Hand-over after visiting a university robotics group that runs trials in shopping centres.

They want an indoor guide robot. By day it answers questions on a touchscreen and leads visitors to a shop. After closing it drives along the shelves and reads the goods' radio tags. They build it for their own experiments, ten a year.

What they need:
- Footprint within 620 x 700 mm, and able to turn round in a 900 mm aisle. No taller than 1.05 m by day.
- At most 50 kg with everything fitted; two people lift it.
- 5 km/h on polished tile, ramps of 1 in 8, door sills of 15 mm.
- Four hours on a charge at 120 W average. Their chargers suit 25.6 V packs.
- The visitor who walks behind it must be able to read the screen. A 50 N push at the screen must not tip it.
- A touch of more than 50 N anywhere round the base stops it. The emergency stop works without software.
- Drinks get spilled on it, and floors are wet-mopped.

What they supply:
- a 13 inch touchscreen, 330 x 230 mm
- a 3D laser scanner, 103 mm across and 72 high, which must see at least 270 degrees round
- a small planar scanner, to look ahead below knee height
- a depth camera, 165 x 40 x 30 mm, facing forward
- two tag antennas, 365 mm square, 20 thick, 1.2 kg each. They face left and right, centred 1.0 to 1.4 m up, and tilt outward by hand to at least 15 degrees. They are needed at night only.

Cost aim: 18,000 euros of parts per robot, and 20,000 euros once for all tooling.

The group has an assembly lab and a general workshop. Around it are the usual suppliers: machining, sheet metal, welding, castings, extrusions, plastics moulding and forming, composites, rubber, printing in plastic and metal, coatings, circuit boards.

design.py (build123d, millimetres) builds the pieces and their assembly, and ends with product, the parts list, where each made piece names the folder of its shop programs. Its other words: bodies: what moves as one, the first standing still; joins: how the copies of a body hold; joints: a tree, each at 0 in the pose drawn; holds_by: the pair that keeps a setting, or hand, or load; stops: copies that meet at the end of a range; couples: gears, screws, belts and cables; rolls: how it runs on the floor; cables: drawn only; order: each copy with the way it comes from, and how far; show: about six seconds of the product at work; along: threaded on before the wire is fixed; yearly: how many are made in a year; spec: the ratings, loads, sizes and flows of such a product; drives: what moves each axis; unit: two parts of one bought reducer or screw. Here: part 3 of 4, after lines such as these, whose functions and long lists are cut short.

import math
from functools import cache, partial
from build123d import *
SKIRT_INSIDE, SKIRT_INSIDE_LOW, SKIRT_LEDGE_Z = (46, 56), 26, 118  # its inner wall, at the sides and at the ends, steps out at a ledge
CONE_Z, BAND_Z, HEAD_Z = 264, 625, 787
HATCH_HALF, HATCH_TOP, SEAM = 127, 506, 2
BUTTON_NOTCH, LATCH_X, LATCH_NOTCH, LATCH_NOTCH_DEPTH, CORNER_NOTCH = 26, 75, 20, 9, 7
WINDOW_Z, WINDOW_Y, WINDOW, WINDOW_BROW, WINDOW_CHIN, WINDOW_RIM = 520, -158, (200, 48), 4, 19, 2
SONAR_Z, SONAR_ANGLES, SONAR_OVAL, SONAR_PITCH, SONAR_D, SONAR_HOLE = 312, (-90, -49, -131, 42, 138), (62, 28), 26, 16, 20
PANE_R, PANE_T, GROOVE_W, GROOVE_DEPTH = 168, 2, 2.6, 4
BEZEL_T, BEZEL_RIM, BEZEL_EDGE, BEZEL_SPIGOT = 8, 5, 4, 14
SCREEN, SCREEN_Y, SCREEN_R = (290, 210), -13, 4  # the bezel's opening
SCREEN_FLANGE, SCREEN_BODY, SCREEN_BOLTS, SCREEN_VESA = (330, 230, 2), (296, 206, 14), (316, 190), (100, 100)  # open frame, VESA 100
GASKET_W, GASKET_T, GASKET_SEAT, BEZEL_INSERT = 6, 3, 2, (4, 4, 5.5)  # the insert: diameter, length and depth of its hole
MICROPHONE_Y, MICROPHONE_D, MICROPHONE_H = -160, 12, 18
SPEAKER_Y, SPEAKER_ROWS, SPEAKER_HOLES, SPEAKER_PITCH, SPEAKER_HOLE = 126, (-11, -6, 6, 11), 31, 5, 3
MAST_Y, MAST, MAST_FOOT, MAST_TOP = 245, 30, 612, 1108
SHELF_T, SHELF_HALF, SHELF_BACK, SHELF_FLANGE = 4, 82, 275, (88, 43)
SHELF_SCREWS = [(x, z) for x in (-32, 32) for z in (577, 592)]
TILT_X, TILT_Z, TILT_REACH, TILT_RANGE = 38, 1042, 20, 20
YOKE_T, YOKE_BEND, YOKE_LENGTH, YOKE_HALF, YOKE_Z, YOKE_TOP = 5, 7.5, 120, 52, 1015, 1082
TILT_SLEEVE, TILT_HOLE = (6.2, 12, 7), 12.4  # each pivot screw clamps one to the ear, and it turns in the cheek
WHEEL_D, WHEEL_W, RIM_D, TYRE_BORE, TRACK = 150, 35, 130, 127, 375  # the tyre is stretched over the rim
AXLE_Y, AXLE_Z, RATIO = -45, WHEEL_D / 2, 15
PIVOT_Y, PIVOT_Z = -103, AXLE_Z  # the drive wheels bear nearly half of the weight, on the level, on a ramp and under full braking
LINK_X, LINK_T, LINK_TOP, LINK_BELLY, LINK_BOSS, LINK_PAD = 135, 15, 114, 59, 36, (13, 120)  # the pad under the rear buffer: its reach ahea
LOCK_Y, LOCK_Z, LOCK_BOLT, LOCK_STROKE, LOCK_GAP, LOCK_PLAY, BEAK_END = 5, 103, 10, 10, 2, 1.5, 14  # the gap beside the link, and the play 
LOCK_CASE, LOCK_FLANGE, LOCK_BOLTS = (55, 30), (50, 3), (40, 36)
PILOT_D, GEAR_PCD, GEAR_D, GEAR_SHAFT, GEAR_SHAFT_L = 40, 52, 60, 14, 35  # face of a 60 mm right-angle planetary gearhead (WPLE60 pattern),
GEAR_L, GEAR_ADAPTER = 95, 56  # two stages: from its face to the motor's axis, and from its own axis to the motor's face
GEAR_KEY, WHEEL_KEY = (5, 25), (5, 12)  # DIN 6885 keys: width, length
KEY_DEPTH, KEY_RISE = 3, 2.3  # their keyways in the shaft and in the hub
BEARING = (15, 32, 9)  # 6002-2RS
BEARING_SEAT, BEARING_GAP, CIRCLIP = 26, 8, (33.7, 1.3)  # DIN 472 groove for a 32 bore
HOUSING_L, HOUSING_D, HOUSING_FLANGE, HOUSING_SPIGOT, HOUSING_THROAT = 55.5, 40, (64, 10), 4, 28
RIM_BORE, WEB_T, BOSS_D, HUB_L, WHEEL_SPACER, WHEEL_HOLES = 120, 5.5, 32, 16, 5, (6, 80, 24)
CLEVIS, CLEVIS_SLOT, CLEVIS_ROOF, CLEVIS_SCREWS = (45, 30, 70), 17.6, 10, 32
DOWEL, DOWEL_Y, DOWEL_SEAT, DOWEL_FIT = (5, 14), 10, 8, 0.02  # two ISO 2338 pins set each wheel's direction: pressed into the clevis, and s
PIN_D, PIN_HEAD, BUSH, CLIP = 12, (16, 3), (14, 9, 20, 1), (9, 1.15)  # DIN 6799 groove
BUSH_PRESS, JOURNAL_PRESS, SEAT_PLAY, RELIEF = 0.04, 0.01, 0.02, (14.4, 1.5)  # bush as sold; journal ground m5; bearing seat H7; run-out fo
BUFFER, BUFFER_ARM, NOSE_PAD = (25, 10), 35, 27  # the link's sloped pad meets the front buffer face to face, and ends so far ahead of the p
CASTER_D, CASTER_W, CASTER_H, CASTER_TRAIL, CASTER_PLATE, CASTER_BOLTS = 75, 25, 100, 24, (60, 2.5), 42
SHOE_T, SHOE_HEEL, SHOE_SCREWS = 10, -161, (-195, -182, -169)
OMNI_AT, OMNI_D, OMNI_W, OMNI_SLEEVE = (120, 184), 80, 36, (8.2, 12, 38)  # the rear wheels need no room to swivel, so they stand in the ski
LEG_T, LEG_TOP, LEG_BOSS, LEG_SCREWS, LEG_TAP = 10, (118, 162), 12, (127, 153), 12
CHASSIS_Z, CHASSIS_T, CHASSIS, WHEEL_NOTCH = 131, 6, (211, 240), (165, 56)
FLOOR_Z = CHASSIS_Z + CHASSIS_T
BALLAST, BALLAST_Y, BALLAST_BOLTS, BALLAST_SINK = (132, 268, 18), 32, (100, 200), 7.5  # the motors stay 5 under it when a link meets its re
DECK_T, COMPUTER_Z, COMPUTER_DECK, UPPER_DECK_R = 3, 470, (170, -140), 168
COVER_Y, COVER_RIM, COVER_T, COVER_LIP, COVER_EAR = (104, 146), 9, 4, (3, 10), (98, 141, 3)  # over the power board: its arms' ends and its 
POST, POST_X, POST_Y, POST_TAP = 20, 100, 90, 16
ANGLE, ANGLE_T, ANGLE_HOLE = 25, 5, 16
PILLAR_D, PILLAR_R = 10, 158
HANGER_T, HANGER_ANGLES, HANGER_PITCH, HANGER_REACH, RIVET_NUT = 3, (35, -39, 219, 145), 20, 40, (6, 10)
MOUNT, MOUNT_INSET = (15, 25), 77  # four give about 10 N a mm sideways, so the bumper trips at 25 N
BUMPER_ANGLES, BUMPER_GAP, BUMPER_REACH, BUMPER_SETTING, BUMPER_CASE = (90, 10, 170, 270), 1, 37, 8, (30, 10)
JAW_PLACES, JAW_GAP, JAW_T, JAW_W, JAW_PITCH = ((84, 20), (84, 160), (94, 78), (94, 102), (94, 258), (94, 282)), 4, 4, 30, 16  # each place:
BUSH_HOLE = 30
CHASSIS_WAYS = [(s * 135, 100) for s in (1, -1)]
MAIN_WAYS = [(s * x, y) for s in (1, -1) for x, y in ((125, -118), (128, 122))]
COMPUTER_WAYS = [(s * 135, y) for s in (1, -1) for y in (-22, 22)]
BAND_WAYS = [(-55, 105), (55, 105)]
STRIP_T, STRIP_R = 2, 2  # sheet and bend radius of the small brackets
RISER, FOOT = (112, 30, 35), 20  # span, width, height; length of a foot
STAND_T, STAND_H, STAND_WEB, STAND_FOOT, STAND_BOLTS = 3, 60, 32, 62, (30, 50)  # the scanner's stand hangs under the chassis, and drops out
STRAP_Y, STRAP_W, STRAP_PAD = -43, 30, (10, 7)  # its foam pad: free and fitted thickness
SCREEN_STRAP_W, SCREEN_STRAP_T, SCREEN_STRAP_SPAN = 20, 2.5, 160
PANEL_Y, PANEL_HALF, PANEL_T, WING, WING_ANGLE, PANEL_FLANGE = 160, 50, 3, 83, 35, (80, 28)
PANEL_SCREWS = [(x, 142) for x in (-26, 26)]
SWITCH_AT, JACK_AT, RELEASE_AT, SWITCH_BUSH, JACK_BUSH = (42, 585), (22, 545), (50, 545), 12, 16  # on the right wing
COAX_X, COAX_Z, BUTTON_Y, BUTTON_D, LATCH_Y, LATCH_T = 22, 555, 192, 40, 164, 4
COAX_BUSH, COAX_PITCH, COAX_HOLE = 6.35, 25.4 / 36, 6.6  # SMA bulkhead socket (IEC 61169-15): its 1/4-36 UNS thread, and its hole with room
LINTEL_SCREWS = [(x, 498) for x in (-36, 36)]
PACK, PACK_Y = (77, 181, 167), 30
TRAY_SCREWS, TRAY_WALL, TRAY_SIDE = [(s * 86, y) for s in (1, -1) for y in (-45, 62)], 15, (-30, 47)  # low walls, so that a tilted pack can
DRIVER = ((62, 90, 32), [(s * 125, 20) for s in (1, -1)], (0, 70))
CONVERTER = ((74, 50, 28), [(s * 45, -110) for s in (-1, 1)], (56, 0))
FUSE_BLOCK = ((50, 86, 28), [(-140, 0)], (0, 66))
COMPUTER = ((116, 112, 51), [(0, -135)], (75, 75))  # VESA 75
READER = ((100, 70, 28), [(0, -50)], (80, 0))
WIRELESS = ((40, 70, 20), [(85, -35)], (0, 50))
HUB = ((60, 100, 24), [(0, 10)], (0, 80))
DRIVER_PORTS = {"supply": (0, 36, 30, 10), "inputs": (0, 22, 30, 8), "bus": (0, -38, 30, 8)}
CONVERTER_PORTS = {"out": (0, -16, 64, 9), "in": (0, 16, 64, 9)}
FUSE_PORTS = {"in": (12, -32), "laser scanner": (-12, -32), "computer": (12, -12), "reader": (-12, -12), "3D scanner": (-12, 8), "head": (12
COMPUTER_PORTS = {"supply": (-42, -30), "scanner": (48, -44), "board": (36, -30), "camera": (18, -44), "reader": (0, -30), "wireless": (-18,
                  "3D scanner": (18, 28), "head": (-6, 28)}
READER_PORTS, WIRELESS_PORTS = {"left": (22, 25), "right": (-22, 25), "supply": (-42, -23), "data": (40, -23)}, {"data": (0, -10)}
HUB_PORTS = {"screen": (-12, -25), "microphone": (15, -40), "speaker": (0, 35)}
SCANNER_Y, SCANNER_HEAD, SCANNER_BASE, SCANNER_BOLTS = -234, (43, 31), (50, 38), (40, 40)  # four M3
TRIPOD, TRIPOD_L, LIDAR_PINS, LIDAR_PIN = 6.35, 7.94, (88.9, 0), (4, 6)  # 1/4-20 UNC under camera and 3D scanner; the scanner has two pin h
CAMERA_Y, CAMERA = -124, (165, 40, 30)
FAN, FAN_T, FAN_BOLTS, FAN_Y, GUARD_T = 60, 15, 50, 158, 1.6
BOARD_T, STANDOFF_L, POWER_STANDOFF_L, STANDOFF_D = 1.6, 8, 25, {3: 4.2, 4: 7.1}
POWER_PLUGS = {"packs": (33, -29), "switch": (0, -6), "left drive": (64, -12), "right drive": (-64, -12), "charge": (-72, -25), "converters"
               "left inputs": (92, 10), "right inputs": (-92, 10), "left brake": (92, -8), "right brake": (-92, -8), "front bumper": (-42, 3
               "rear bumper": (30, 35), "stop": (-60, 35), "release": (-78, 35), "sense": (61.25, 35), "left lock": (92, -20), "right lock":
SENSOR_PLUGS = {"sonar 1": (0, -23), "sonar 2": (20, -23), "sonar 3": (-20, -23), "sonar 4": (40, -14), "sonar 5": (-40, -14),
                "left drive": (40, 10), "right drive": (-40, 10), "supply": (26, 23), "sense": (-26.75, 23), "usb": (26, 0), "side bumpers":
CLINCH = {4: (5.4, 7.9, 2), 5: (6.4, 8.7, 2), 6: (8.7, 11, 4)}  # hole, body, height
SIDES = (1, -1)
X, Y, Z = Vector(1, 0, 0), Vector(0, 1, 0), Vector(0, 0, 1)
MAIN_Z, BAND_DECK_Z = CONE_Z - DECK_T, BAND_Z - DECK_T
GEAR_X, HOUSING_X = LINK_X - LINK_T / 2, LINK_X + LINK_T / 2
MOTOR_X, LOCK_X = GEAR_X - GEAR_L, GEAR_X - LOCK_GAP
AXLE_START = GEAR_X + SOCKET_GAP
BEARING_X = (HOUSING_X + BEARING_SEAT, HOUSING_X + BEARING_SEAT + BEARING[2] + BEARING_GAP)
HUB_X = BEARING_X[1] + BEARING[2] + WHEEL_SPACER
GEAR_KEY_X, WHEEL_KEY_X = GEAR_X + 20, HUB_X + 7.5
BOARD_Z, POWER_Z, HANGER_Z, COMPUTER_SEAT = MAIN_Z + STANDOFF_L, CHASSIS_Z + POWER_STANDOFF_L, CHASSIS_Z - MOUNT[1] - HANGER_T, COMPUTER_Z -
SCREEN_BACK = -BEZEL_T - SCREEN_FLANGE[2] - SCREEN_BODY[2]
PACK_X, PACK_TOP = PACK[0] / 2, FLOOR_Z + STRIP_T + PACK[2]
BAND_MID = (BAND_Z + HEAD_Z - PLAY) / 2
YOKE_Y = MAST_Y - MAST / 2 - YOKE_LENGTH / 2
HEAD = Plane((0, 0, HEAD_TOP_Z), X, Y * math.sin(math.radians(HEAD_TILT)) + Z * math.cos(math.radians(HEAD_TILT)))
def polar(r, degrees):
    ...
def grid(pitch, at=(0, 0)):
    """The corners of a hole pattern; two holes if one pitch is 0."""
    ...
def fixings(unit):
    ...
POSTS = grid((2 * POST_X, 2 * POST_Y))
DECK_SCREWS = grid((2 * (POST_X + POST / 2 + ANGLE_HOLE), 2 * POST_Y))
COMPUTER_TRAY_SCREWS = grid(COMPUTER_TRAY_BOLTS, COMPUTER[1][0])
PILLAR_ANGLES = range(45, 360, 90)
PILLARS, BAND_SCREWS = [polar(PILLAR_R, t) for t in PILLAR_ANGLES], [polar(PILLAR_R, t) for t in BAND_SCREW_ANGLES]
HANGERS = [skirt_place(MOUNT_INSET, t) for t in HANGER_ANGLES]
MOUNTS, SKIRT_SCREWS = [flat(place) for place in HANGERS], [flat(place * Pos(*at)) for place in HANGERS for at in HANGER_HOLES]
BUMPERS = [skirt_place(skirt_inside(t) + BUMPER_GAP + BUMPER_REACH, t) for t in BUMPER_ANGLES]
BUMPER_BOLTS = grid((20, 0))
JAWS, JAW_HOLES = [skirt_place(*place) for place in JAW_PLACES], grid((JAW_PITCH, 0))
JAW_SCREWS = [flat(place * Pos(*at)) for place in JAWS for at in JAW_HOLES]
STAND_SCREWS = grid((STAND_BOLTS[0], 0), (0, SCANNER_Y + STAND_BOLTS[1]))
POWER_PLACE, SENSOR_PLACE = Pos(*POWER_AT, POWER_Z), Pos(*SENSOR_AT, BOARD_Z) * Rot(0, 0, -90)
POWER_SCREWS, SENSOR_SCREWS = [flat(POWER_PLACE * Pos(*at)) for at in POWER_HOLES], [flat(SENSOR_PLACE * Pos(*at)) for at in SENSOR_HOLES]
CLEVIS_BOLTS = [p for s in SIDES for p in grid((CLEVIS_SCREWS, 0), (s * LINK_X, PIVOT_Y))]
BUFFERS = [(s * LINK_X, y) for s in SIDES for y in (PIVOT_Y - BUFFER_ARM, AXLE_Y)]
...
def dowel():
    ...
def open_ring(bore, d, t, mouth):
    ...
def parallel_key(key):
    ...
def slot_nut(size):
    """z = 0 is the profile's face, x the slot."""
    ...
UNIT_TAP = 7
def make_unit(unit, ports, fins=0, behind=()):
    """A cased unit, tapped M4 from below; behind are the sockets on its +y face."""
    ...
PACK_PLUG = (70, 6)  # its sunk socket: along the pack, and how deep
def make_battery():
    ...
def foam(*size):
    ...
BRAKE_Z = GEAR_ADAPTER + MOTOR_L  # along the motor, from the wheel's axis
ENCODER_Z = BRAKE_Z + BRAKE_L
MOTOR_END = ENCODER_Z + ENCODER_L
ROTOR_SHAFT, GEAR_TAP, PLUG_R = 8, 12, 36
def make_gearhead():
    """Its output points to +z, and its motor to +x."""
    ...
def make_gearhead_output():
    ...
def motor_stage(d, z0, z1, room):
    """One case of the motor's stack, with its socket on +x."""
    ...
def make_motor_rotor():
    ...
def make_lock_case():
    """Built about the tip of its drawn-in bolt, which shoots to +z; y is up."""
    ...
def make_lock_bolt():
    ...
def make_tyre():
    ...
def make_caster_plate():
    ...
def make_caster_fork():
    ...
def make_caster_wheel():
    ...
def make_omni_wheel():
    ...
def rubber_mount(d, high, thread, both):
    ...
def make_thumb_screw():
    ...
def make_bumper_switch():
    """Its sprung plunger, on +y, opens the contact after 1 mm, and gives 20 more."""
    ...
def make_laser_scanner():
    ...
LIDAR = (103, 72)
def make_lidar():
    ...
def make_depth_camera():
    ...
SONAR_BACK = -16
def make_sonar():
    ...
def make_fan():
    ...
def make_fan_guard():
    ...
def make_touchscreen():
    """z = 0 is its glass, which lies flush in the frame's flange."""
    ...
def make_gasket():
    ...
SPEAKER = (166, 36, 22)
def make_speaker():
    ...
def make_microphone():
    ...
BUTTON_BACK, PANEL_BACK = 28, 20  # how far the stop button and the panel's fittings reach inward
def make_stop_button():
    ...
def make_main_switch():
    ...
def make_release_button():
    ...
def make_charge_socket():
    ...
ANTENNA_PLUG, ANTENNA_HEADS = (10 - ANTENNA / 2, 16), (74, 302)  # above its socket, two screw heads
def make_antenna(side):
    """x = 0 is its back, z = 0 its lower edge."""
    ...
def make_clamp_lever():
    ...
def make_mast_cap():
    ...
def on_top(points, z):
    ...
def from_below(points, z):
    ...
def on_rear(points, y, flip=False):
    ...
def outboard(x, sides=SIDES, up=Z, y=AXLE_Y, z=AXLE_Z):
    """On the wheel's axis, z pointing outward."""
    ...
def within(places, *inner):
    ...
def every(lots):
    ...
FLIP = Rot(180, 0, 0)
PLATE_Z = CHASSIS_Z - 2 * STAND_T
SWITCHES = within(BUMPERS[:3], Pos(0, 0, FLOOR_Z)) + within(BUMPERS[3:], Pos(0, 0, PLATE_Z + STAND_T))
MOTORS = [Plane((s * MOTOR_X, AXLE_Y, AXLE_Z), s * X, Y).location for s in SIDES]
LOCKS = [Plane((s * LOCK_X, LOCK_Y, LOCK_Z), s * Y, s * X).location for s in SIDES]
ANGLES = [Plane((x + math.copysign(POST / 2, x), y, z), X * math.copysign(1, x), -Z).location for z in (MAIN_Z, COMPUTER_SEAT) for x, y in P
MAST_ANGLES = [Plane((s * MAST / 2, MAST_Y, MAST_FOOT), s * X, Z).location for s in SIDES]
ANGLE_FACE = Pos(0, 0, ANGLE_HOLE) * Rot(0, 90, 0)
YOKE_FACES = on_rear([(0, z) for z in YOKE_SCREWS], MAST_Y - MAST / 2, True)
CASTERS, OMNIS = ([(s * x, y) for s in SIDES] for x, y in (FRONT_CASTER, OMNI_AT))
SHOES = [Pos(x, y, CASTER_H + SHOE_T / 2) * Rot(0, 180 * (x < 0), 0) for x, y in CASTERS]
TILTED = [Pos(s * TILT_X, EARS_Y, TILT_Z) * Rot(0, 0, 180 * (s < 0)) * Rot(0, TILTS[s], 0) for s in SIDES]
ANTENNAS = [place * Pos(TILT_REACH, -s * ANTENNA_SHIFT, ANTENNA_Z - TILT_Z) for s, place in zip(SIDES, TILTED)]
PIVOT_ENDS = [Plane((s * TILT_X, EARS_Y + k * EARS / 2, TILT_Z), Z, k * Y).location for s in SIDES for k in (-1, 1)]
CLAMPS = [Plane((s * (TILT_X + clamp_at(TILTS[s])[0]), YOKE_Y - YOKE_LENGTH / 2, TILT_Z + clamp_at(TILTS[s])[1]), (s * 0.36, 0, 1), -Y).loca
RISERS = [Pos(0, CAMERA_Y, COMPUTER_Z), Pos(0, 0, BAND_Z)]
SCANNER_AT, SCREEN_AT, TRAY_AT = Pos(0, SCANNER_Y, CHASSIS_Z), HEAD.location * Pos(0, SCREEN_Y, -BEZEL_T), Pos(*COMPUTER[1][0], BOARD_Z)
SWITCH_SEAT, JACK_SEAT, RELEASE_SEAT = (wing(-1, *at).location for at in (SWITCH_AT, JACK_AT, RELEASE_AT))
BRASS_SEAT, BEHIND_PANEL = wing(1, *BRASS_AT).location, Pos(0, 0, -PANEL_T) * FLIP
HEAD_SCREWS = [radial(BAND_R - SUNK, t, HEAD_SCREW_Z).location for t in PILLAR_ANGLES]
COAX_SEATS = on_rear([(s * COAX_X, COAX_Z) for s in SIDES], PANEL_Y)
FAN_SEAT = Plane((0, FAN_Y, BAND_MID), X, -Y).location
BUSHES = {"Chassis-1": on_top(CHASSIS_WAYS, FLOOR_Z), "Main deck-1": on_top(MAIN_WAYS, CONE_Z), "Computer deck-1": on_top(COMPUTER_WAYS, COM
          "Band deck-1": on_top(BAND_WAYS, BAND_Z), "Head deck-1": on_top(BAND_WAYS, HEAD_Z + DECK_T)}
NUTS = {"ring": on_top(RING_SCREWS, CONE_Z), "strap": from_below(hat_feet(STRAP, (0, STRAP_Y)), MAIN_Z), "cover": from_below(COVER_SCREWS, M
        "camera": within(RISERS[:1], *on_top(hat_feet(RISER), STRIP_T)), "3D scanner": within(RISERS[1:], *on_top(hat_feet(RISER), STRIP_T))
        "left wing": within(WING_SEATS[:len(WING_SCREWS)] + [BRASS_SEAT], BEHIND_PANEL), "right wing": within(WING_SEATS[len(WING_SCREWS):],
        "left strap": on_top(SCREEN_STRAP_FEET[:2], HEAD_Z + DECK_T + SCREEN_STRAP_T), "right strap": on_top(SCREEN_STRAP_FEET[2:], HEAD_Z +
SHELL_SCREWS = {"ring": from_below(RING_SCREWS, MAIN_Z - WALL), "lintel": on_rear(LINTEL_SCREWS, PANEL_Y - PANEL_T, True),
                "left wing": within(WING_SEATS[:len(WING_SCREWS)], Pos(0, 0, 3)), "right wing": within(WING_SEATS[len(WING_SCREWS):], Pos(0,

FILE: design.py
UNIT_SCREWS = {"locks": from_below(LOCK_SCREWS, CHASSIS_Z - LOCK_FLANGE[1]), "strap": on_top(hat_feet(STRAP, (0, STRAP_Y)), CONE_Z + STRIP_T),
               "cover": on_top(COVER_SCREWS, CONE_Z + COVER_EAR[2]),
               "fuse block": from_below(fixings(FUSE_BLOCK), MAIN_Z), "computer": from_below(fixings(COMPUTER), BOARD_Z), "tray": on_top(COMPUTER_TRAY_SCREWS, BOARD_Z + DECK_T),
               "computer deck": from_below(hat_feet(RISER, (0, CAMERA_Y)) + fixings(READER) + fixings(WIRELESS), COMPUTER_SEAT),
               "band deck": from_below(hat_feet(RISER), BAND_DECK_Z), "hub": from_below(fixings(HUB), HEAD_Z), "screen straps": from_below(SCREEN_STRAP_FEET, HEAD_Z),
               "screen": within([HEAD.location], *from_below(grid(SCREEN_VESA, (0, SCREEN_Y)), SCREEN_BACK - SCREEN_STRAP_T))}
END_WASHER, HANGER_SPACER = (6.6, 24, 2.5), (4.3, 10, SKIRT_LEDGE_Z - HANGER_Z - HANGER_T)

# Screws of the running gear, the ballast, the rubber mounts and the mast kit go in with medium thread locker.
SCREWS = {"Clevis screw": "ISO4762 M6x20", "Buffer screw": "ISO7380 M4x10", "Gearhead screw": "ISO4762 M5x35", "Wheel screw": "ISO7380 M6x16",
          "Link screw": "ISO7380 M6x20", "Shoe screw": "ISO4762 M5x12", "Omni screw": "ISO4762 M8x70", "Chassis screw": "ISO7380 M5x16", "Jaw screw": "ISO7380 M5x25",
          "Mount screw": "ISO7380 M4x10", "Skirt screw": "ISO7380 M4x25", "Bumper screw": "ISO7380 M4x12", "Tray screw": "ISO7380 M4x8", "Driver screw": "ISO7380 M4x12",
          "Stand screw": "ISO7380 M4x12", "Ballast screw": "ISO4762 M5x16",
          "Post screw": "ISO4762 M5x20", "Angle screw": "ISO4762 M5x16", "Deck screw": "ISO7380 M5x8", "End screw": "ISO7380 M5x12", "Unit screw": "ISO7380 M4x8",
          "Shell screw": "ISO7380 M4x8", "Hatch screw": "ISO4762 M4x10", "Board screw": "ISO7380 M3x6", "Scanner screw": "ISO7380 M3x8", "Bezel screw": "ISO7380 M3x6",
          "Head screw": "ISO10642 M3x16", "Earth screw": "ISO7380 M4x8",
          "Shelf screw": "ISO7380 M5x10", "Mast screw": "ISO4762 M8x20", "Mast angle screw": "ISO4762 M5x12", "Yoke screw": "ISO7380 M5x12",
          "Antenna screw": "ISO7380 M5x10", "Tilt screw": "ISO7380 M6x16"}


def put(piece, places):
    return [place * piece for place in places]


def screws(name, places):
    return put(screw(SCREWS[name]), places)


if __name__ == "__main__":
    sonars = [sonar_plane(angle).location for angle in SONAR_ANGLES]
    bearings = [place for s in SIDES for x in BEARING_X for place in outboard(x, [s])]
    pivots = lambda x, sides=SIDES: outboard(x, sides, Z, PIVOT_Y, PIVOT_Z)
    rear = lambda x: outboard(OMNI_AT[0] + x, SIDES, Z, OMNI_AT[1], OMNI_D / 2)
    assembly = Compound(children=[
        Pos(0, 0, CHASSIS_Z) * make_chassis(),  # Chassis-1
        Location() * make_skirt(),  # Skirt-1
        Location() * make_lower_ring(),  # Lower ring-1
        Location() * make_cone(),  # Cone-1
        Location() * make_hatch(),  # Hatch-1
        Location() * make_window_surround(),  # Window surround-1

        window_plane(WINDOW_Y + PANE_T).location * make_window_pane(),  # Window pane-1
        *put(make_sonar_bezel(), sonars),  # Sonar bezel
        *put(make_sonar(), sonars),  # Sonar
        Location() * make_left_ledge(),  # Left ledge-1
        Location() * make_right_ledge(),  # Right ledge-1
        Location() * make_cone_foot(),  # Cone foot-1
        Location() * make_hatch_tongue(),  # Hatch tongue-1
        Location() * make_hatch_rail(),  # Hatch rail-1
        Location() * make_lintel(),  # Lintel-1
        Location() * make_hatch_seal(),  # Hatch seal-1
        Pos(0, 0, BAND_Z) * make_band_ring(),  # Band ring-1
        Pos(0, 0, HEAD_Z) * Rot(0, 180, 0) * make_head_ring(),  # Head ring-1
        *screws("Head screw", HEAD_SCREWS),  # Head screw
        *put(tapping_screw(2.9, 13, 5.5), from_below(BAND_SCREWS, BAND_DECK_Z) + on_top(BAND_SCREWS, HEAD_Z + DECK_T)),  # Band screw
        Pos(0, 0, BAND_MID) * make_band_pane(),  # Band pane-1
        Pos(0, 0, BAND_MID) * make_band_grille(),  # Band grille-1
        Location() * make_head_bowl(),  # Head bowl-1
        HEAD.location * make_top_bezel(),  # Top bezel-1
        SCREEN_AT * make_touchscreen(),  # Touchscreen-1
        HEAD.location * Pos(0, 0, GASKET_SEAT - BEZEL_T) * make_gasket(),  # Screen gasket-1
        *put(collar(3, (BEZEL_INSERT[0], -BEZEL_INSERT[1], 0)), within([SCREEN_AT], *from_below(SCREEN_HOLES, 0))),  # Bezel insert
        *screws("Bezel screw", within([SCREEN_AT], *from_below(SCREEN_HOLES, -SCREEN_FLANGE[2]))),  # Bezel screw
        HEAD.location * Pos(0, SPEAKER_Y, -BEZEL_T) * make_speaker(),  # Speaker-1
        HEAD.location * Pos(0, MICROPHONE_Y) * make_microphone(),  # Microphone-1

        *put(make_pivot_clevis(), on_top([(s * LINK_X, PIVOT_Y) for s in SIDES], PIVOT_Z)),  # Pivot clevis
        *put(collar(PIN_D, (BUSH[2], 0, BUSH[3]), (BUSH[0] + BUSH_PRESS, 0, BUSH[1])),
             within(pivots(LINK_X), *[turn * Pos(0, 0, CLEVIS_SLOT / 2 - BUSH[3]) for turn in (Location(), FLIP)])),  # Pivot bush
        *put(dowel(), on_top(DOWELS, CHASSIS_Z - DOWEL_SEAT)),  # Clevis dowel
        *screws("Clevis screw", on_top(CLEVIS_BOLTS, FLOOR_Z)),  # Clevis screw
        *put(rubber_mount(*BUFFER, 4, False), from_below(BUFFERS, CHASSIS_Z)),  # Buffer
        *screws("Buffer screw", on_top(BUFFERS, FLOOR_Z)),  # Buffer screw
        *put(make_bogie_link(), [Plane((s * LINK_X, PIVOT_Y, PIVOT_Z), Y, X).location for s in SIDES]),  # Bogie link
        *put(make_pivot_pin(), within(pivots(LINK_X - CLEVIS[0] / 2), FLIP)),  # Pivot pin
        *put(open_ring(CLIP[0], 18.5, 1.1, 7.6), pivots(LINK_X - CLEVIS[0] / 2 + PIN_GRIP)),  # Pin clip
        *put(collar(0, (5, -10, 0)), from_below([(s * LINK_X, PIVOT_Y) for s in SIDES], PIVOT_Z - PIN_FIT / 2 - 10)),  # Pin set screw
        *put(make_lock_case(), LOCKS),  # Lock case
        *put(make_lock_bolt(), LOCKS),  # Lock bolt
        *put(make_gearhead(), outboard(GEAR_X, up=Y)),  # Gearhead
        *put(motor_stage(GEAR_D, GEAR_ADAPTER, BRAKE_Z, 35), MOTORS),  # Motor stator
        *put(motor_stage(GEAR_D - 2, BRAKE_Z, ENCODER_Z, 48), MOTORS),  # Brake
        *put(motor_stage(44, ENCODER_Z, MOTOR_END, 36), MOTORS),  # Encoder
        *put(make_motor_rotor(), MOTORS),  # Motor rotor
        *put(make_gearhead_output(), outboard(GEAR_X)),  # Gearhead output
        *put(parallel_key(GEAR_KEY), within(outboard(GEAR_KEY_X), Pos(GEAR_SHAFT / 2 - KEY_DEPTH, 0))),  # Gearhead key
        *put(make_axle_housing(), outboard(HOUSING_X)),  # Axle housing
        *screws("Gearhead screw", within(outboard(HOUSING_X), *on_top(GEAR_BOLTS, HOUSING_FLANGE[1]))),  # Gearhead screw
        *put(sleeve(21, BEARING[1], BEARING[2]), bearings),  # Bearing outer ring
        *put(sleeve(BEARING[0], 20.4, BEARING[2]), bearings),  # Bearing inner ring
        *put(make_outer_spacer(), outboard(BEARING_X[0] + BEARING[2])),  # Outer spacer
        *put(make_inner_spacer(), outboard(BEARING_X[0] + BEARING[2])),  # Inner spacer
        *put(open_ring(27.5, CIRCLIP[0], 1.2, 6), outboard(HOUSING_X + CIRCLIP_Z)),  # Circlip
        *put(make_axle(), outboard(AXLE_START)),  # Axle
        *put(make_wheel_spacer(), outboard(HUB_X - WHEEL_SPACER)),  # Wheel spacer
        *put(parallel_key(WHEEL_KEY), within(outboard(WHEEL_KEY_X), Pos(BEARING[0] / 2 - KEY_DEPTH, 0))),  # Wheel key
        *put(make_wheel_hub(), outboard(HUB_X)),  # Wheel hub
        *put(make_tyre(), outboard((TRACK - WHEEL_W) / 2)),  # Tyre
        *put(sleeve(*END_WASHER), outboard(HUB_X + HUB_L)),  # Wheel washer
        *screws("Wheel screw", outboard(HUB_X + HUB_L + END_WASHER[2])),  # Wheel screw
        *put(make_caster_shoe(), SHOES),  # Caster shoe
        *put(make_caster_plate(), on_top(CASTERS, CASTER_H)),  # Caster plate
        *put(make_caster_fork(), on_top(CASTERS, CASTER_H)),  # Caster fork
        *put(make_caster_wheel(), within(on_top(CASTERS, CASTER_D / 2), Pos(0, CASTER_TRAIL) * Rot(0, 90, 0))),  # Caster wheel
        *screws("Link screw", on_top([(s * LINK_X, y) for s in SIDES for y in SHOE_SCREWS], CASTER_H + SHOE_T)),  # Link screw
        *screws("Shoe screw", within(on_top(CASTERS, CASTER_H), *from_below(CASTER_HOLES, -CASTER_PLATE[1]))),  # Shoe screw
        *put(make_wheel_leg(), [Plane((x, OMNI_AT[1], OMNI_D / 2), Y, X).location for x in LEGS]),  # Wheel leg
        *put(make_omni_wheel(), rear(0)),  # Omni wheel
        *put(sleeve(*OMNI_SLEEVE), rear(-OMNI_SLEEVE[2] / 2)),  # Omni sleeve
        *screws("Omni screw", rear(OMNI_SLEEVE[2] / 2 + LEG_T)),  # Omni screw
        *put(lock_nut(8), within(rear(-OMNI_SLEEVE[2] / 2 - LEG_T), FLIP)),  # Omni nut
        *screws("Chassis screw", on_top(LEG_BOLTS, FLOOR_Z)),  # Chassis screw
        Pos(0, BALLAST_Y, CHASSIS_Z - BALLAST[2]) * make_ballast(),  # Ballast-1
        *screws("Ballast screw", from_below(BALLAST_SCREWS, CHASSIS_Z - BALLAST[2] + BALLAST_SINK)),  # Ballast screw

        *put(make_skirt_hanger(), within(HANGERS, Pos(0, 0, HANGER_Z))),  # Skirt hanger
        *put(sleeve(4, *RIVET_NUT), on_top(SKIRT_SCREWS, SKIRT_LEDGE_Z)),  # Rivet nut
        *put(sleeve(*HANGER_SPACER), on_top(SKIRT_SCREWS, HANGER_Z + HANGER_T)),  # Hanger spacer
        *screws("Skirt screw", from_below(SKIRT_SCREWS, HANGER_Z)),  # Skirt screw
        *put(rubber_mount(*MOUNT, 4, True), on_top(MOUNTS, HANGER_Z + HANGER_T)),  # Rubber mount
        *screws("Mount screw", on_top(MOUNTS, FLOOR_Z)),  # Mount screw
        *put(make_thumb_screw(), from_below(MOUNTS, HANGER_Z)),  # Thumb screw
        *put(make_bumper_switch(), SWITCHES),  # Bumper switch
        Pos(0, 0, PLATE_Z) * make_bumper_plate(),  # Bumper plate-1
        *screws("Bumper screw", within(BUMPERS[:3], *from_below(BUMPER_BOLTS, CHASSIS_Z)) + within(BUMPERS[3:], *from_below(BUMPER_BOLTS, PLATE_Z))),  # Bumper screw
        *put(make_skirt_jaw(), within(JAWS, Pos(0, 0, FLOOR_Z)) + within(JAWS, Pos(0, 0, CHASSIS_Z) * Rot(0, 180, 0))),  # Skirt jaw
        *screws("Jaw screw", on_top(JAW_SCREWS, FLOOR_Z + JAW_T)),  # Jaw screw
        *put(lock_nut(5), from_below(JAW_SCREWS, CHASSIS_Z - JAW_T)),  # Jaw nut
        Pos(0, PACK_Y, FLOOR_Z) * make_battery_tray(),  # Battery tray-1
        *put(make_battery(), on_top([(s * PACK_X, PACK_Y) for s in SIDES], FLOOR_Z + STRIP_T)),  # Battery
        Pos(0, STRAP_Y, CONE_Z) * make_battery_strap(),  # Battery strap-1
        Pos(0, STRAP_Y, PACK_TOP + STRAP_PAD[1] - STRAP_PAD[0]) * foam(2 * PACK[0] - 10, STRAP_W, STRAP_PAD[0]),  # Battery pad-1
        SCANNER_AT * make_scanner_stand(),  # Scanner stand-1
        SCANNER_AT * Pos(0, 0, STAND_H) * make_laser_scanner(),  # Laser scanner-1
        *screws("Scanner screw", within([SCANNER_AT], *from_below(grid(SCANNER_BOLTS), STAND_H - STAND_T))),  # Scanner screw
        *screws("Stand screw", from_below(STAND_SCREWS, PLATE_Z)),  # Stand screw
        *screws("Tray screw", on_top(TRAY_SCREWS, FLOOR_Z + STRIP_T)),  # Tray screw
        *put(make_unit(DRIVER, DRIVER_PORTS, 7, [(0, 24, 34, 14)]), on_top(DRIVER[1], FLOOR_Z)),  # Motor driver
        *screws("Driver screw", from_below(fixings(DRIVER) + fixings(CONVERTER), CHASSIS_Z)),  # Driver screw

        *put(make_post(), on_top(POSTS, FLOOR_Z)),  # Post
        *screws("Post screw", from_below(POSTS, CHASSIS_Z)),  # Post screw
        *put(make_post_angle(), ANGLES + MAST_ANGLES),  # Post angle
        *screws("Angle screw", within(ANGLES, ANGLE_FACE * Pos(0, 0, ANGLE_T))),  # Angle screw
        *put(slot_nut(POST), within(ANGLES, ANGLE_FACE)),  # Angle nut
        Pos(0, 0, MAIN_Z) * make_main_deck(),  # Main deck-1
        Pos(0, 0, CONE_Z) * make_board_cover(),  # Board cover-1
        Pos(0, 0, CONE_Z + GASKET_SEAT) * make_cover_gasket(),  # Cover gasket-1
        Pos(0, 0, COMPUTER_SEAT) * make_computer_deck(),  # Computer deck-1
        TRAY_AT * make_computer_tray(),  # Computer tray-1
        Pos(0, 0, BAND_DECK_Z) * make_band_deck(),  # Band deck-1
        Pos(0, 0, HEAD_Z) * make_head_deck(),  # Head deck-1
        Location() * make_service_panel(),  # Service panel-1
        *put(make_pillar(), [Rot(0, 0, t) * Pos(PILLAR_R, 0, BAND_Z) for t in PILLAR_ANGLES]),  # Pillar
        *screws("Deck screw", on_top(DECK_SCREWS, CONE_Z) + on_top(DECK_SCREWS, COMPUTER_Z)
                + from_below(PANEL_SCREWS, COMPUTER_SEAT) + on_top(PANEL_SCREWS, BAND_Z)),  # Deck screw
        *screws("End screw", on_top(POSTS, BAND_Z) + from_below(PILLARS, BAND_DECK_Z)),  # End screw
        *put(collar(BUSH_HOLE - 6, (BUSH_HOLE, -6, 0), (BUSH_HOLE + 5, 0, 2)), every(BUSHES)),  # Cable bush
        *put(make_sensor_riser(), RISERS),  # Sensor riser
        *put(make_screen_strap(), on_top([(s * SCREEN_STRAP_X, SCREEN_STRAP_Y) for s in SIDES], HEAD_Z + DECK_T)),  # Screen strap
        *put(clinch_nut(4), every(NUTS)),  # Clinch nut M4
        *put(clinch_nut(5), on_top(PANEL_SCREWS, COMPUTER_Z + PANEL_T) + from_below(PANEL_SCREWS, BAND_DECK_Z - PANEL_T)
             + on_rear(SHELF_SCREWS, PANEL_Y - PANEL_T, True)),  # Clinch nut M5
        *screws("Shell screw", every(SHELL_SCREWS)),  # Shell screw
        *screws("Earth screw", [BRASS_SEAT]),  # Earth screw
        *put(collar(4, (5, -6, 0)), on_rear(LINTEL_SCREWS, PANEL_Y, True) + on_rear(grid((2 * LATCH_X, 0), (0, HATCH_TOP)), LATCH_Y)),  # Insert
        *screws("Hatch screw", on_rear(grid((2 * LATCH_X, 0), (0, HATCH_TOP)), LATCH_Y + LATCH_T)),  # Hatch screw

        POWER_PLACE * make_power_board(),  # Power board-1
        SENSOR_PLACE * make_sensor_board(),  # Sensor board-1
        *put(sleeve(3, STANDOFF_D[3], POWER_STANDOFF_L), on_top(POWER_SCREWS, CHASSIS_Z)),  # Long standoff
        *put(sleeve(3, STANDOFF_D[3], STANDOFF_L), on_top(SENSOR_SCREWS, MAIN_Z)),  # Standoff
        *put(sleeve(4, STANDOFF_D[4], STANDOFF_L), on_top(COMPUTER_TRAY_SCREWS, MAIN_Z)),  # Tray standoff
        *screws("Board screw", on_top(POWER_SCREWS, POWER_Z + BOARD_T) + on_top(SENSOR_SCREWS, BOARD_Z + BOARD_T)),  # Board screw
        Pos(*CONVERTER[1][0], FLOOR_Z) * make_unit(CONVERTER, CONVERTER_PORTS, 9),  # Converter 12 V-1
        Pos(*CONVERTER[1][1], FLOOR_Z) * make_unit(CONVERTER, CONVERTER_PORTS, 9),  # Converter 5 V-1
        Pos(*FUSE_BLOCK[1][0], CONE_Z) * make_unit(FUSE_BLOCK, FUSE_PORTS),  # Fuse block-1
        TRAY_AT * Pos(0, 0, DECK_T) * make_unit(COMPUTER, COMPUTER_PORTS, 15),  # Computer-1
        Pos(*READER[1][0], COMPUTER_Z) * make_unit(READER, READER_PORTS, 11),  # Tag reader-1
        Pos(*WIRELESS[1][0], COMPUTER_Z) * make_unit(WIRELESS, WIRELESS_PORTS),  # Wireless unit-1
        Pos(*HUB[1][0], HEAD_Z + DECK_T) * make_unit(HUB, HUB_PORTS, behind=[(-18, 17), (18, 17)]),  # Head hub-1
        RISERS[0] * Pos(0, 0, RISER[2]) * make_depth_camera(),  # Depth camera-1
        RISERS[1] * Pos(0, 0, RISER[2]) * make_lidar(),  # 3D scanner-1
        *put(make_tripod_screw(), within(RISERS, Pos(0, 0, RISER[2] - STRIP_T) * FLIP)),  # Tripod screw
        *put(collar(0, (LIDAR_PIN[0], 0, LIDAR_PIN[1]), (LIDAR_PIN[0] + 2, -0.5, 0)), within(RISERS[1:], *on_top(grid(LIDAR_PINS), RISER[2] - STRIP_T))),  # Pilot pin
        *screws("Unit screw", every(UNIT_SCREWS)),  # Unit screw
        FAN_SEAT * make_fan(),  # Fan-1
        FAN_SEAT * Pos(0, 0, FAN_T) * make_fan_guard(),  # Fan guard-1
        *put(tapping_screw(2.9, 25, 5.5), within([FAN_SEAT], *on_top(grid((FAN_BOLTS, FAN_BOLTS)), FAN_T + GUARD_T))),  # Fan screw
        *put(make_stop_button(), on_rear([(0, HATCH_TOP)], BUTTON_Y)),  # Stop button
        *put(sleeve(22, 29, 5), on_rear([(0, HATCH_TOP)], BUTTON_Y - 4, True)),  # Stop button nut
        SWITCH_SEAT * make_main_switch(),  # Main switch-1
        SWITCH_SEAT * nut(SWITCH_BUSH, 14, 3),  # Main switch nut-1
        RELEASE_SEAT * make_release_button(),  # Brake release button-1
        RELEASE_SEAT * BEHIND_PANEL * nut(SWITCH_BUSH, 14, 3),  # Release button nut-1
        JACK_SEAT * make_charge_socket(),  # Charge socket-1
        JACK_SEAT * BEHIND_PANEL * nut(JACK_BUSH, 19, 3),  # Charge socket nut-1
        *put(collar(0, (9, -PANEL_T - 6, -PANEL_T), (COAX_BUSH, -PANEL_T, 10)), COAX_SEATS),  # Coax socket
        *put(nut(COAX_BUSH, 8, 2), COAX_SEATS),  # Coax nut

        Location() * make_mast_shelf(),  # Mast shelf-1
        Pos(0, MAST_Y, MAST_FOOT) * make_mast(),  # Mast-1
        Pos(0, MAST_Y, MAST_TOP) * make_mast_cap(),  # Mast cap-1
        *screws("Mast screw", from_below([(0, MAST_Y)], MAST_FOOT - SHELF_T)),  # Mast screw
        *screws("Shelf screw", on_rear(SHELF_SCREWS, PANEL_Y + SHELF_T) + within(MAST_ANGLES, Pos(ANGLE_HOLE, 0, -SHELF_T) * FLIP)),  # Shelf screw
        *put(slot_nut(MAST), within(MAST_ANGLES, ANGLE_FACE) + within(YOKE_FACES, Rot(0, 0, 90))),  # Mast slot nut
        *screws("Mast angle screw", within(MAST_ANGLES, ANGLE_FACE * Pos(0, 0, ANGLE_T))),  # Mast angle screw
        Pos(0, YOKE_Y) * make_yoke(),  # Yoke-1
        *screws("Yoke screw", within(YOKE_FACES, Pos(0, 0, YOKE_T))),  # Yoke screw
        *put(make_antenna_bracket(), TILTED),  # Antenna bracket
        ANTENNAS[0] * make_antenna(1),  # Left antenna-1
        ANTENNAS[1] * make_antenna(-1),  # Right antenna-1
        *screws("Antenna screw", within(TILTED, *[Pos(TILT_REACH - YOKE_T, y, z) * Rot(0, -90, 0) for y, z in ANTENNA_HOLES])),  # Antenna screw
        *put(clinch_nut(6), within(PIVOT_ENDS + within(CLAMPS, Pos(0, 0, -YOKE_T)), Pos(0, 0, -YOKE_T) * FLIP)),  # Clinch nut M6
        *put(sleeve(*TILT_SLEEVE), PIVOT_ENDS),  # Tilt sleeve
        *screws("Tilt screw", within(PIVOT_ENDS, Pos(0, 0, TILT_SLEEVE[2]))),  # Tilt screw
        *put(make_clamp_lever(), CLAMPS),  # Clamp lever
    ])


# ---- The product

def n(piece, *numbers):
    return [f"{piece}-{k}" for k in numbers]


def span(piece, first, last):
    return n(piece, *range(first, last + 1))


def share(piece, each, k):
    """The kth set of so many copies."""
    return span(piece, each * (k - 1) + 1, each * k)


def lot(piece, lots, *names):
    """The copies of a piece that stand in the named lots."""
    owners = [name for name, places in lots.items() for _ in places]
    return [f"{piece}-{k}" for k, name in enumerate(owners, 1) if name in names]


bushes, nuts, shell_screws, unit_screws = (partial(lot, piece, lots) for piece, lots in (
    ("Cable bush", BUSHES), ("Clinch nut M4", NUTS), ("Shell screw", SHELL_SCREWS), ("Unit screw", UNIT_SCREWS)))


def step(copies, way=None, travel=60, **more):
    return {"put": [copies] if isinstance(copies, str) else copies, **({"from": list(way), "travel": travel} if way else {}), **more}


def group(name, *steps):
    return {"group": name, "steps": list(steps)}


def made(material, finish, *names):
    return {name: {"folder": name.lower().replace(" ", "_"), "material": material, "finish": finish} for name in names}


def unit(name, grams, finish, threads=(), **more):
    return {"bought": name, "grams": grams, "finish": finish, **({"threads": list(threads)} if threads else {}), **more}


PITCH = {3: 0.5, 4: 0.7, 5: 0.8, 6: 1, TRIPOD: 1.27}


def thread(d, start, end, male=False, pitch=None):
    return {"male": male, "d": d, "pitch": pitch or PITCH[d], "from": list(start), "to": list(end)}


def underneath(pitch, d=4, z=0):
    return [thread(d, (x, y, z), (x, y, z + UNIT_TAP)) for x, y in grid(pitch)]


def lead(d, *points, finish="black rubber", start=("frame", 1), hangs=False):
    """A cable through corner points, each corner rounded to over three diameters, or, if it hangs free, as far as there is room.
    start: the body that carries its first points, and how many."""
    points = [Vector(p) for p in points]
    runs = [b - a for a, b in zip(points, points[1:])]
    ways = [run.normalized() for run in runs]
    through = [(points[0], ways[0])]
    for corner, a, b, before, after in zip(points[1:], ways, ways[1:], runs, runs[1:]):
        reach = max(3.4 * d * math.tan(math.radians(a.get_angle(b)) / 2), 0.45 * min(before.length, after.length) if hangs else 0)
        through += [(corner - a * reach, a), (corner + b * reach, b)]
    through.append((points[-1], ways[-1]))
    return {"d": d, "finish": finish, "through": [[start[0] if k < start[1] else "frame", list(p), list(way)] for k, (p, way) in enumerate(through)]}


def power(plug):
    return seen(POWER_PLACE, *POWER_PLUGS[plug], BOARD_T)

def sense(plug):
    return seen(SENSOR_PLACE, *SENSOR_PLUGS[plug], BOARD_T)


def rise(point, z):
    """A point, and the corner above or below it."""
    x, y, _ = tuple(Vector(point))
    return point, (x, y, z)


def drop(point, z):
    return rise(point, z)[::-1]


def seen(place, *point):
    return (place * Pos(*point)).position


SIDE_NAMES = {1: "left", -1: "right"}
DRIVER_BACK = DRIVER[1][0][1] + DRIVER[0][1] / 2
HUB_BACK, HUB_PLUG_Z = HUB[1][0][1] + HUB[0][1] / 2, HEAD_Z + DECK_T + 17
computer, reader, wireless, hub, fuses = ({name: Vector(*unit[1][0], z + unit[0][2]) + at for name, at in ports.items()} for unit, ports, z in (
    (COMPUTER, COMPUTER_PORTS, BOARD_Z + DECK_T), (READER, READER_PORTS, COMPUTER_Z), (WIRELESS, WIRELESS_PORTS, COMPUTER_Z), (HUB, HUB_PORTS, HEAD_Z + DECK_T),
    (FUSE_BLOCK, FUSE_PORTS, CONE_Z)))
RED, GREY, BLUE = "red rubber", "grey rubber", "blue rubber"


def port(unit, ports, k, name, x=0):
    """A place in a row of sockets on a unit that stands on the chassis."""
    return Vector(*unit[1][k], FLOOR_Z + unit[0][2]) + (x, ports[name][1])


def way(ways, k, offset, z0, z1):
    """Two corners, between which a lead passes a deck's bush so far off its middle."""
    return [(ways[k][0] + offset[0], ways[k][1] + offset[1], z) for z in (z0, z1)]


def drive_cables(s):
    k, side, bogie = SIDES.index(s), SIDE_NAMES[s], (SIDE_NAMES[s] + " bogie", 1)
    driver = partial(port, DRIVER, DRIVER_PORTS, k)

    def from_motor(z0, z1, x, offset, z):
        """With a bow that lets the bogie swing."""
        y = AXLE_Y + (z0 + z1) / 2
        return (s * (MOTOR_X + PLUG_R), y, AXLE_Z), (s * x, y, AXLE_Z - 6), *way(CHASSIS_WAYS, k, (s * offset[0], offset[1]), 96, z)

    to_driver = lambda d, points, finish: lead(d, *points, (points[-1][0], DRIVER_BACK, points[-1][2]), finish=finish, start=bogie)
    across = [(-104, -68, 216), (40, -72, 216), (96, -126, 216)] if s < 0 else []
    lock = way(CHASSIS_WAYS, k, (s * -2, 8), 114, 190)
    return [lead(6, *rise(power(side + " drive"), 212), (s * 122, 108, 212), *drop(driver("supply", -s * 3), 212), finish=RED),
            lead(4, *rise(power(side + " inputs"), 200), (s * 152, 120, 200), *drop(driver("inputs", s * 9), 200), finish=GREY),
            to_driver(5, from_motor(GEAR_ADAPTER, BRAKE_Z, 125, (-3, -6), FLOOR_Z + 22), "black rubber"),
            to_driver(4, from_motor(ENCODER_Z, MOTOR_END, 125, (4, 6), FLOOR_Z + 27), GREY),
            lead(3, *from_motor(BRAKE_Z, ENCODER_Z, 112, (-6, 2), 182), *drop(power(side + " brake"), 182), finish=RED, start=bogie),
            lead(3, (s * 80, LOCK_Y + LOCK_CASE[1] / 2, 114), (s * 80, lock[0][1], 114), *lock, *drop(power(side + " lock"), 190), finish=RED),
            lead(3, *rise(driver("bus"), 216), *across, *way(MAIN_WAYS, 0, (5, 3 * s), 216, 300 - 4 * s), (155, -100, 300 - 4 * s),
                 *drop(sense(side + " drive"), 300 - 4 * s), finish=BLUE)]


def pack_cables():
    pole = lambda s, x: (s * (PACK_X + x), PACK_Y + PACK_PLUG[0], PACK_TOP - PACK_PLUG[1])
    return [lead(4.5, *rise(pole(-1, 4), 330), *drop(power("packs") - (3.6, 0), 330), finish=RED), lead(4.5, *rise(pole(1, 4), 335), *drop(power("packs") + (3.6, 0), 335)),
            lead(4.5, *rise(pole(1, -4), 320), *drop(pole(-1, -4), 320), finish=BLUE)]


def panel_cables():
    """From the power board up the right side to the service panel's fittings, clear of the packs' way out."""
    def up(d, plug, low, main, high, top, end, finish=RED):
        return lead(d, *rise(plug, low), *way(MAIN_WAYS, 3, main, low, 340), *way(COMPUTER_WAYS, 3, high, 425, top), (-72 + high[0], 52 + high[1], top), *end, finish=finish)

    behind = lambda seat, x=0: (seen(seat, x, 0, -PANEL_BACK - 26), seen(seat, x, 0, -PANEL_BACK))
    return [*[up(4.5, power("switch") + (0, 3.6 * s), 228 + 4 * s, (4, 4 * s - 2), high, SWITCH_AT[1] + 7 * s, behind(SWITCH_SEAT, 7 * s))
              for s, high in zip(SIDES, ((1, 4), (6, -6)))],
            up(6, power("charge"), 204, (-4, -5), (-5, -5), JACK_AT[1] - 10, behind(JACK_SEAT)),
            up(3, power("release"), 210, (-7, 2), (-7, 5), RELEASE_AT[1] + 8, behind(RELEASE_SEAT), GREY),
            up(5, power("stop"), 218, (-1, 7), (-3, 8), HATCH_TOP, [(0, 120, HATCH_TOP), (0, BUTTON_Y - BUTTON_BACK, HATCH_TOP)], GREY)]


def bumper_cables():
    """The front one has a loop, which lets the scanner's stand drop."""
    end = lambda k: seen(SWITCHES[k], 0, 10, BUMPER_CASE[1])
    up = lambda k, offset, z, *corners: lead(3, *rise(end(k), corners[0][2]), *corners, *way(MAIN_WAYS, 1, offset, corners[-1][2], z),
                                             *drop(sense("side bumpers") + (0, 7.5 - 5 * k), z), finish=GREY)
    return [lead(3, *rise(power("rear bumper"), 190), *drop(end(0), 190), finish=GREY),
            lead(3, *rise(power("front bumper"), 186), (-62, 220, 186), (-108, 206, 186), (-176, 90, 186), (-176, -110, 186), (-110, -150, 172), (-90, -215, 172),
                 *drop(end(3), 172), finish=GREY),
            up(1, (7, -3), 290, (170, 90, 210)), up(2, (3, 7), 310, (-170, 110, 210), (-100, 214, 210), (100, 214, 210))]


def sonar_cables():
    ways = [[(100, -192, 322), (150, -130, 322), (146, -60, 322)], [(162, -110, 314), (150, -70, 314)], [(-90, -200, 330), (90, -200, 330), (156, -126, 330), (152, -10, 330)],
            [(150, 60, 310)], [(-172, 80, 338), (-172, -70, 338), (-90, -190, 338), (90, -194, 338), (160, -110, 338), (150, 0, 338)]]
    out = []
    for k, (angle, corners) in enumerate(zip(SONAR_ANGLES, ways), 1):
        place = sonar_plane(angle).location
        out.append(lead(3, seen(place, 0, 0, SONAR_BACK), seen(place, 0, 0, SONAR_BACK - 14), *corners, *drop(sense(f"sonar {k}"), corners[-1][2]), finish=GREY))
    return out


def antenna_cables():
    plug = lambda k, x: seen(ANTENNAS[k], x, *ANTENNA_PLUG)
    coax = lambda k, z: seen(COAX_SEATS[k], 0, 0, z)
    return [lead(3, plug(0, -8), plug(0, -24), (54, -15, 1062), (50, 70, 1025), (44, 140, 1004), (56, 236, 1000), (58, 216, 830), (62, 190, 680), (76, 178, 625), (76, 184, 580),
                 coax(0, 40), coax(0, 10), finish=GREY, start=("left antenna", 4), hangs=True),
            lead(3, plug(1, -8), plug(1, -22), (-40, 290, 1085), (-22, 272, 1108), (-22, 250, 1075), (-40, 262, 990), (-74, 258, 900), (-94, 250, 760), (-94, 240, 600),
                 coax(1, 50), coax(1, 10), finish=GREY, start=("right antenna", 3), hangs=True),
            *[lead(3, *rise(reader[SIDE_NAMES[s]], COAX_Z), coax(k, -PANEL_T - 6), finish=GREY) for k, s in enumerate(SIDES)]]


def head_cables():
    under = lambda y, z, x=0: seen(HEAD.location, x, y, z)
    speaker, microphone = -BEZEL_T - SPEAKER[2], -BEZEL_T - 5
    return [lead(5, *rise(hub["screen"], 840), under(-70, SCREEN_BACK - 34, -12), under(-70, SCREEN_BACK, -12)),
            lead(3, *rise(hub["speaker"], 834), (0, 76, 834), (0, 92, 812), under(SPEAKER_Y, speaker - 24), under(SPEAKER_Y, speaker)),
            lead(3, *rise(hub["microphone"], 835), under(MICROPHONE_Y, microphone - 60), under(MICROPHONE_Y, microphone))]


def to_head(s):
    """From a loop under the band deck, which lets the head be lifted, to the back of its hub."""
    k = s > 0
    return (s * 20, -70, 596), (s * 20, 30, 596), *way(BAND_WAYS, k, (5 * s, 2), 596, HUB_PLUG_Z), (s * 18, HUB_BACK + 24, HUB_PLUG_Z), (s * 18, HUB_BACK, HUB_PLUG_Z)


def to_lidar(s):
    high = BAND_Z + RISER[2] + 9
    return *way(BAND_WAYS, s > 0, (0, -6), 606 - 2 * s, high), seen(RISERS[1], *polar(LIDAR[0] / 2, 90 - 29 * s), RISER[2] + 9)


def to_scanner(s):
    """With a loop, which lets the scanner drop."""
    return (s * 60, -150, 222), (s * 30, -100, 212), (s * 10, -130, 212), (s * 10, SCANNER_Y + SCANNER_BASE[0] / 2, 212)


def supply_cables():
    converter = partial(port, CONVERTER, CONVERTER_PORTS)
    up = lambda d, name, z, offset, top, *rest: lead(d, *rise(fuses[name], z), *way(COMPUTER_WAYS, 2, offset, z + 50, top), *rest, finish=RED)
    return [lead(5, *rise(power("converters"), 184), (-81, 172, 184), (-85, 60, 196), (-85, -60, 196), *drop(converter(0, "in", -22), 196), finish=RED),
            lead(4, *rise(converter(0, "out", 22), 186), *drop(converter(1, "in", -22), 186), finish=RED),
            lead(6, *rise(converter(0, "out", -10), 208), *way(MAIN_WAYS, 2, (3, 0), 208, 322), *drop(fuses["in"], 322), finish=RED),
            lead(3, *rise(converter(1, "out", 10), 190), *way(MAIN_WAYS, 0, (-1, -8), 190, 286), (166, -114, 286), *drop(sense("supply"), 286), finish=RED),
            lead(5, *rise(power("sense"), 222), *way(MAIN_WAYS, 1, (0, 0), 222, 300), *drop(sense("sense"), 300), finish=GREY),
            lead(3, *rise(fuses["laser scanner"], 312), *way(MAIN_WAYS, 2, (-5, -4), 312, 226), *to_scanner(-1), finish=RED),
            lead(4.5, *rise(fuses["computer"], 352), (-122, -122, 352), *drop(computer["supply"], 352), finish=RED),
            up(4, "reader", 360, (0, -6), 525, *drop(reader["supply"], 525)), up(4, "head", 365, (6, 0), 570, *to_head(-1)),
            up(4, "3D scanner", 370, (-6, 0), 608, (-55, -20, 608), *to_lidar(-1)),
            up(3, "fan", 375, (0, 6), 614, (-48, 10, 614), *way(BAND_WAYS, 0, (6, 3), 614, BAND_MID - 25), (-49, 150, BAND_MID), (-FAN / 2, 150, BAND_MID))]


def data_cables():
    def up(d, name, z, k, offset, top, *rest):
        corners = [(152, -112, z), (154, -10, z)] if k else [(130, -122, z)]
        return lead(d, *rise(computer[name], z), *corners, *way(COMPUTER_WAYS, k, offset, z, top), *rest, finish=BLUE)

    return [lead(4, *rise(computer["scanner"], 350), *way(MAIN_WAYS, 0, (-5, 2), 350, 226), *to_scanner(1), finish=BLUE),
            lead(4, *rise(computer["board"], 360), (126, -126, 360), *drop(sense("usb"), 360), finish=BLUE),
            up(4, "camera", 386, 0, (-5, -4), 545, (0, -76, 545), (0, CAMERA_Y + CAMERA[1] / 2, 528)),
            up(4, "reader", 378, 0, (3, -5), 530, *drop(reader["data"], 530)), up(4, "wireless", 370, 0, (-1, 4), 518, *drop(wireless["data"], 518)),
            up(4, "3D scanner", 396, 1, (4, 4), 604, (55, 20, 604), *to_lidar(1)), up(5, "head", 406, 1, (-4, -3), 570, *to_head(1))]


def drive_steps(k):
    """One bogie with its motor, wheel and front caster, and the rear wheel of that side."""
    s, name = SIDES[k - 1], SIDE_NAMES[SIDES[k - 1]]
    out, one = X * s, lambda *pieces: [f"{piece}-{k}" for piece in pieces]
    bearing = lambda j: n("Bearing outer ring", j) + n("Bearing inner ring", j)
    return [group(name + " axle", step(one("Axle housing")), step(bearing(2 * k - 1), out), step(one("Axle"), -out, 100), step(one("Inner spacer"), out),
                  step(one("Outer spacer"), out),
                  step(bearing(2 * k), out), step(one("Circlip"), out, 30), step(one("Wheel spacer"), out, 30), step(one("Wheel key"), Z, 30)),
            group(name + " motor", step(one(*GEARMOTOR)), step(one("Gearhead key"), Z, 40)),
            group(name + " wheel", step(one("Wheel hub")), step(one("Tyre"), -out)),
            group(name + " bogie", step(one("Bogie link")), step(f"@{name} motor", -out), step(f"@{name} axle", out), step(share("Gearhead screw", 4, k), out, 80),
                  step(f"@{name} wheel", out),
                  step(one("Wheel washer"), out, 20), step(one("Wheel screw"), out, 30), step(one("Caster shoe"), Z, 30), step(share("Link screw", 3, k), Z, 30),
                  step(one(*CASTER), -Z), step(share("Shoe screw", 4, k), -Z, 100)),
            group(name + " rear wheel", step(f"Wheel leg-{2 * k - 1}"), step(one("Omni wheel", "Omni sleeve"), -out), step(f"Wheel leg-{2 * k}", -out),
                  step(one("Omni screw"), out, 80), step(one("Omni nut"), -out, 20)),
            group(name + " clevis", step(one("Pivot clevis")), step(share("Clevis dowel", 2, k), Z, 20),
                  *[step(f"Pivot bush-{2 * k - j}", path=[list(out * (BUSH[1] if j == 0 else -BUSH[1])), [0, 0, -40]]) for j in (1, 0)])]


def bogie_steps(k):
    out, name = X * SIDES[k - 1], SIDE_NAMES[SIDES[k - 1]]
    return [step(f"@{name} bogie", -Z, 120), step(f"Pivot pin-{k}", -out), step(f"Pin clip-{k}", -Z, 30), step(f"Pin set screw-{k}", -Z, 30)]


def angle_steps(first):
    return [step(span("Angle nut", first, first + 3), Z, POST_L),
            *[step(n(piece, k, k + 1), out, 30) for k, out in ((first, -X), (first + 2, X)) for piece in ("Post angle", "Angle screw")]]


def tilt_steps(k):
    out, name = TILTED[k - 1].x_axis.direction, SIDE_NAMES[SIDES[k - 1]]
    return [group(name + " panel", step(f"Antenna bracket-{k}"), step(n("Clinch nut M6", 2 * k - 1, 4 + k), Y, 20), step(f"Clinch nut M6-{2 * k}", -Y, 20),
                  step(f"{name.title()} antenna-1", out, 30), step(share("Antenna screw", 4, k), -out, 40))]


def tilt_fitting(k):
    return [step(f"@{SIDE_NAMES[SIDES[k - 1]]} panel", X * SIDES[k - 1]),
            *[step(f"{piece}-{2 * k - j}", way, 20) for j, way in ((1, -Y), (0, Y)) for piece in ("Tilt sleeve", "Tilt screw")], step(f"Clamp lever-{k}", -Y, 30)]


def bogie_body(k):
    return [f"{piece}-{k}" for piece in ("Bogie link", "Pivot pin", "Pin clip", "Pin set screw", "Gearhead", "Motor stator", "Brake", "Encoder", "Axle housing", "Outer spacer",
                                         "Circlip", "Caster shoe", "Caster plate")] \
        + share("Gearhead screw", 4, k) + share("Bearing outer ring", 2, k) + share("Link screw", 3, k) + share("Shoe screw", 4, k)


def wheel_body(k):
    return [f"{piece}-{k}" for piece in ("Axle", "Gearhead output", "Gearhead key", "Inner spacer", "Wheel spacer", "Wheel key", "Wheel hub", "Tyre", "Wheel washer",
                                         "Wheel screw")] + share("Bearing inner ring", 2, k)


def antenna_body(k):
    return [f"Antenna bracket-{k}", f"Clamp lever-{k}", ("Left antenna-1", "Right antenna-1")[k - 1], f"Clinch nut M6-{4 + k}", *share("Antenna screw", 4, k),
            *share("Clinch nut M6", 2, k), *share("Tilt screw", 2, k), *share("Tilt sleeve", 2, k)]


def joined(how, copies, others):
    others = [others] * len(copies) if isinstance(others, str) else others
    return [[a, b, how] for a, b in zip(copies, others)]


GEARMOTOR = ("Gearhead", "Motor stator", "Brake", "Encoder", "Motor rotor", "Gearhead output")
CASTER = ("Caster plate", "Caster fork", "Caster wheel")
GEARMOTOR_NAME = "brushless servo motor 24 V 100 W with right-angle planetary gearbox 15:1, spring-applied brake 0.32 N m and 1000 line encoder"
CASTER_NAME, OMNI_NAME = "swivel caster 75 x 25, plate 60 x 60", "double omni wheel 80 x 36 on ball bearings, 40 kg"
LOCK_NAME = "solenoid bolt actuator 24 V 4 W, continuous duty, spring-extended, bolt 10, stroke 10"
SHEET, BAR, STEEL = "aluminium 5052-H32", "aluminium 6061-T6", "structural steel S355"
WHITE, DARK, BLACK = "#f2f1ee paint", "#34363b paint", "#141416 plastic"
BOTH = list(enumerate(SIDE_NAMES.values(), 1))
NORMAL = {side: wing(side).z_dir for side in SIDES}
SONAR_NORMALS = [sonar_plane(angle).z_dir for angle in SONAR_ANGLES]

product = {
    "name": "Guide and stock-taking robot",
    "yearly": 10,
    "pieces": {
        **made("HDPE", "#111113 plastic", "Skirt"),
        **made("ABS", "#f2f1ee plastic", "Lower ring", "Cone", "Hatch", "Head bowl", "Top bezel"), **made("ABS", "#2a2c30 plastic", "Band ring", "Head ring"),
        **made("PC", "#0b0a0c plastic", "Band pane"), **made("acrylic", BLACK, "Window pane"),  # both are smoked, and pass infrared
        **made("PA12", WHITE, "Window surround"), **made("PA12", BLACK, "Sonar bezel"), **made("PA12", "#2a2c30 plastic", "Band grille"),
        **made("PA12", "#34363b plastic", "Left ledge", "Right ledge", "Cone foot", "Hatch tongue", "Hatch rail", "Lintel", "Board cover"),
        **made(SHEET, "aluminium", "Skirt hanger", "Computer deck", "Band deck", "Head deck", "Battery tray", "Battery strap", "Scanner stand", "Sensor riser"),
        **made(SHEET, "aluminium", "Screen strap", "Bumper plate", "Computer tray"), **made(SHEET, WHITE, "Main deck"), **made(SHEET, DARK, "Yoke", "Antenna bracket"),
        **made(BAR, DARK, "Chassis"), **made(STEEL, DARK, "Skirt jaw", "Service panel", "Mast shelf", "Ballast"), **made("steel C45", "blackened steel", "Axle", "Pivot pin"),
        **made("aluminium 6063-T6", "aluminium", "Post", "Mast", "Post angle"),
        **made(BAR, "aluminium", "Pillar", "Wheel leg", "Caster shoe", "Bogie link", "Pivot clevis", "Axle housing", "Wheel hub"),
        **made(BAR, "aluminium", "Outer spacer", "Inner spacer", "Wheel spacer"),
        **made("FR4", "green plastic", "Power board", "Sensor board"),  # the power board is lacquered, and its plugs for packs and charger are sealed

        **{name: {"bought": size} for name, size in SCREWS.items()},
        **{name: {"bought": SCREWS[name], "finish": "blackened steel"} for name in ("Hatch screw", "Shell screw", "Head screw")},
        "Earth screw": {"bought": SCREWS["Earth screw"], "finish": "brass"},  # a bare point of the frame for a wrist strap
        **{f"Clinch nut M{d}": {"bought": f"CLINCH M{d}"} for d in CLINCH},
        "Fan screw": {"bought": "TAPPING 2.9x25"}, "Pin set screw": {"bought": "ISO4026 M5x10"}, "Pin clip": {"bought": f"DIN6799 {CLIP[0]}"},
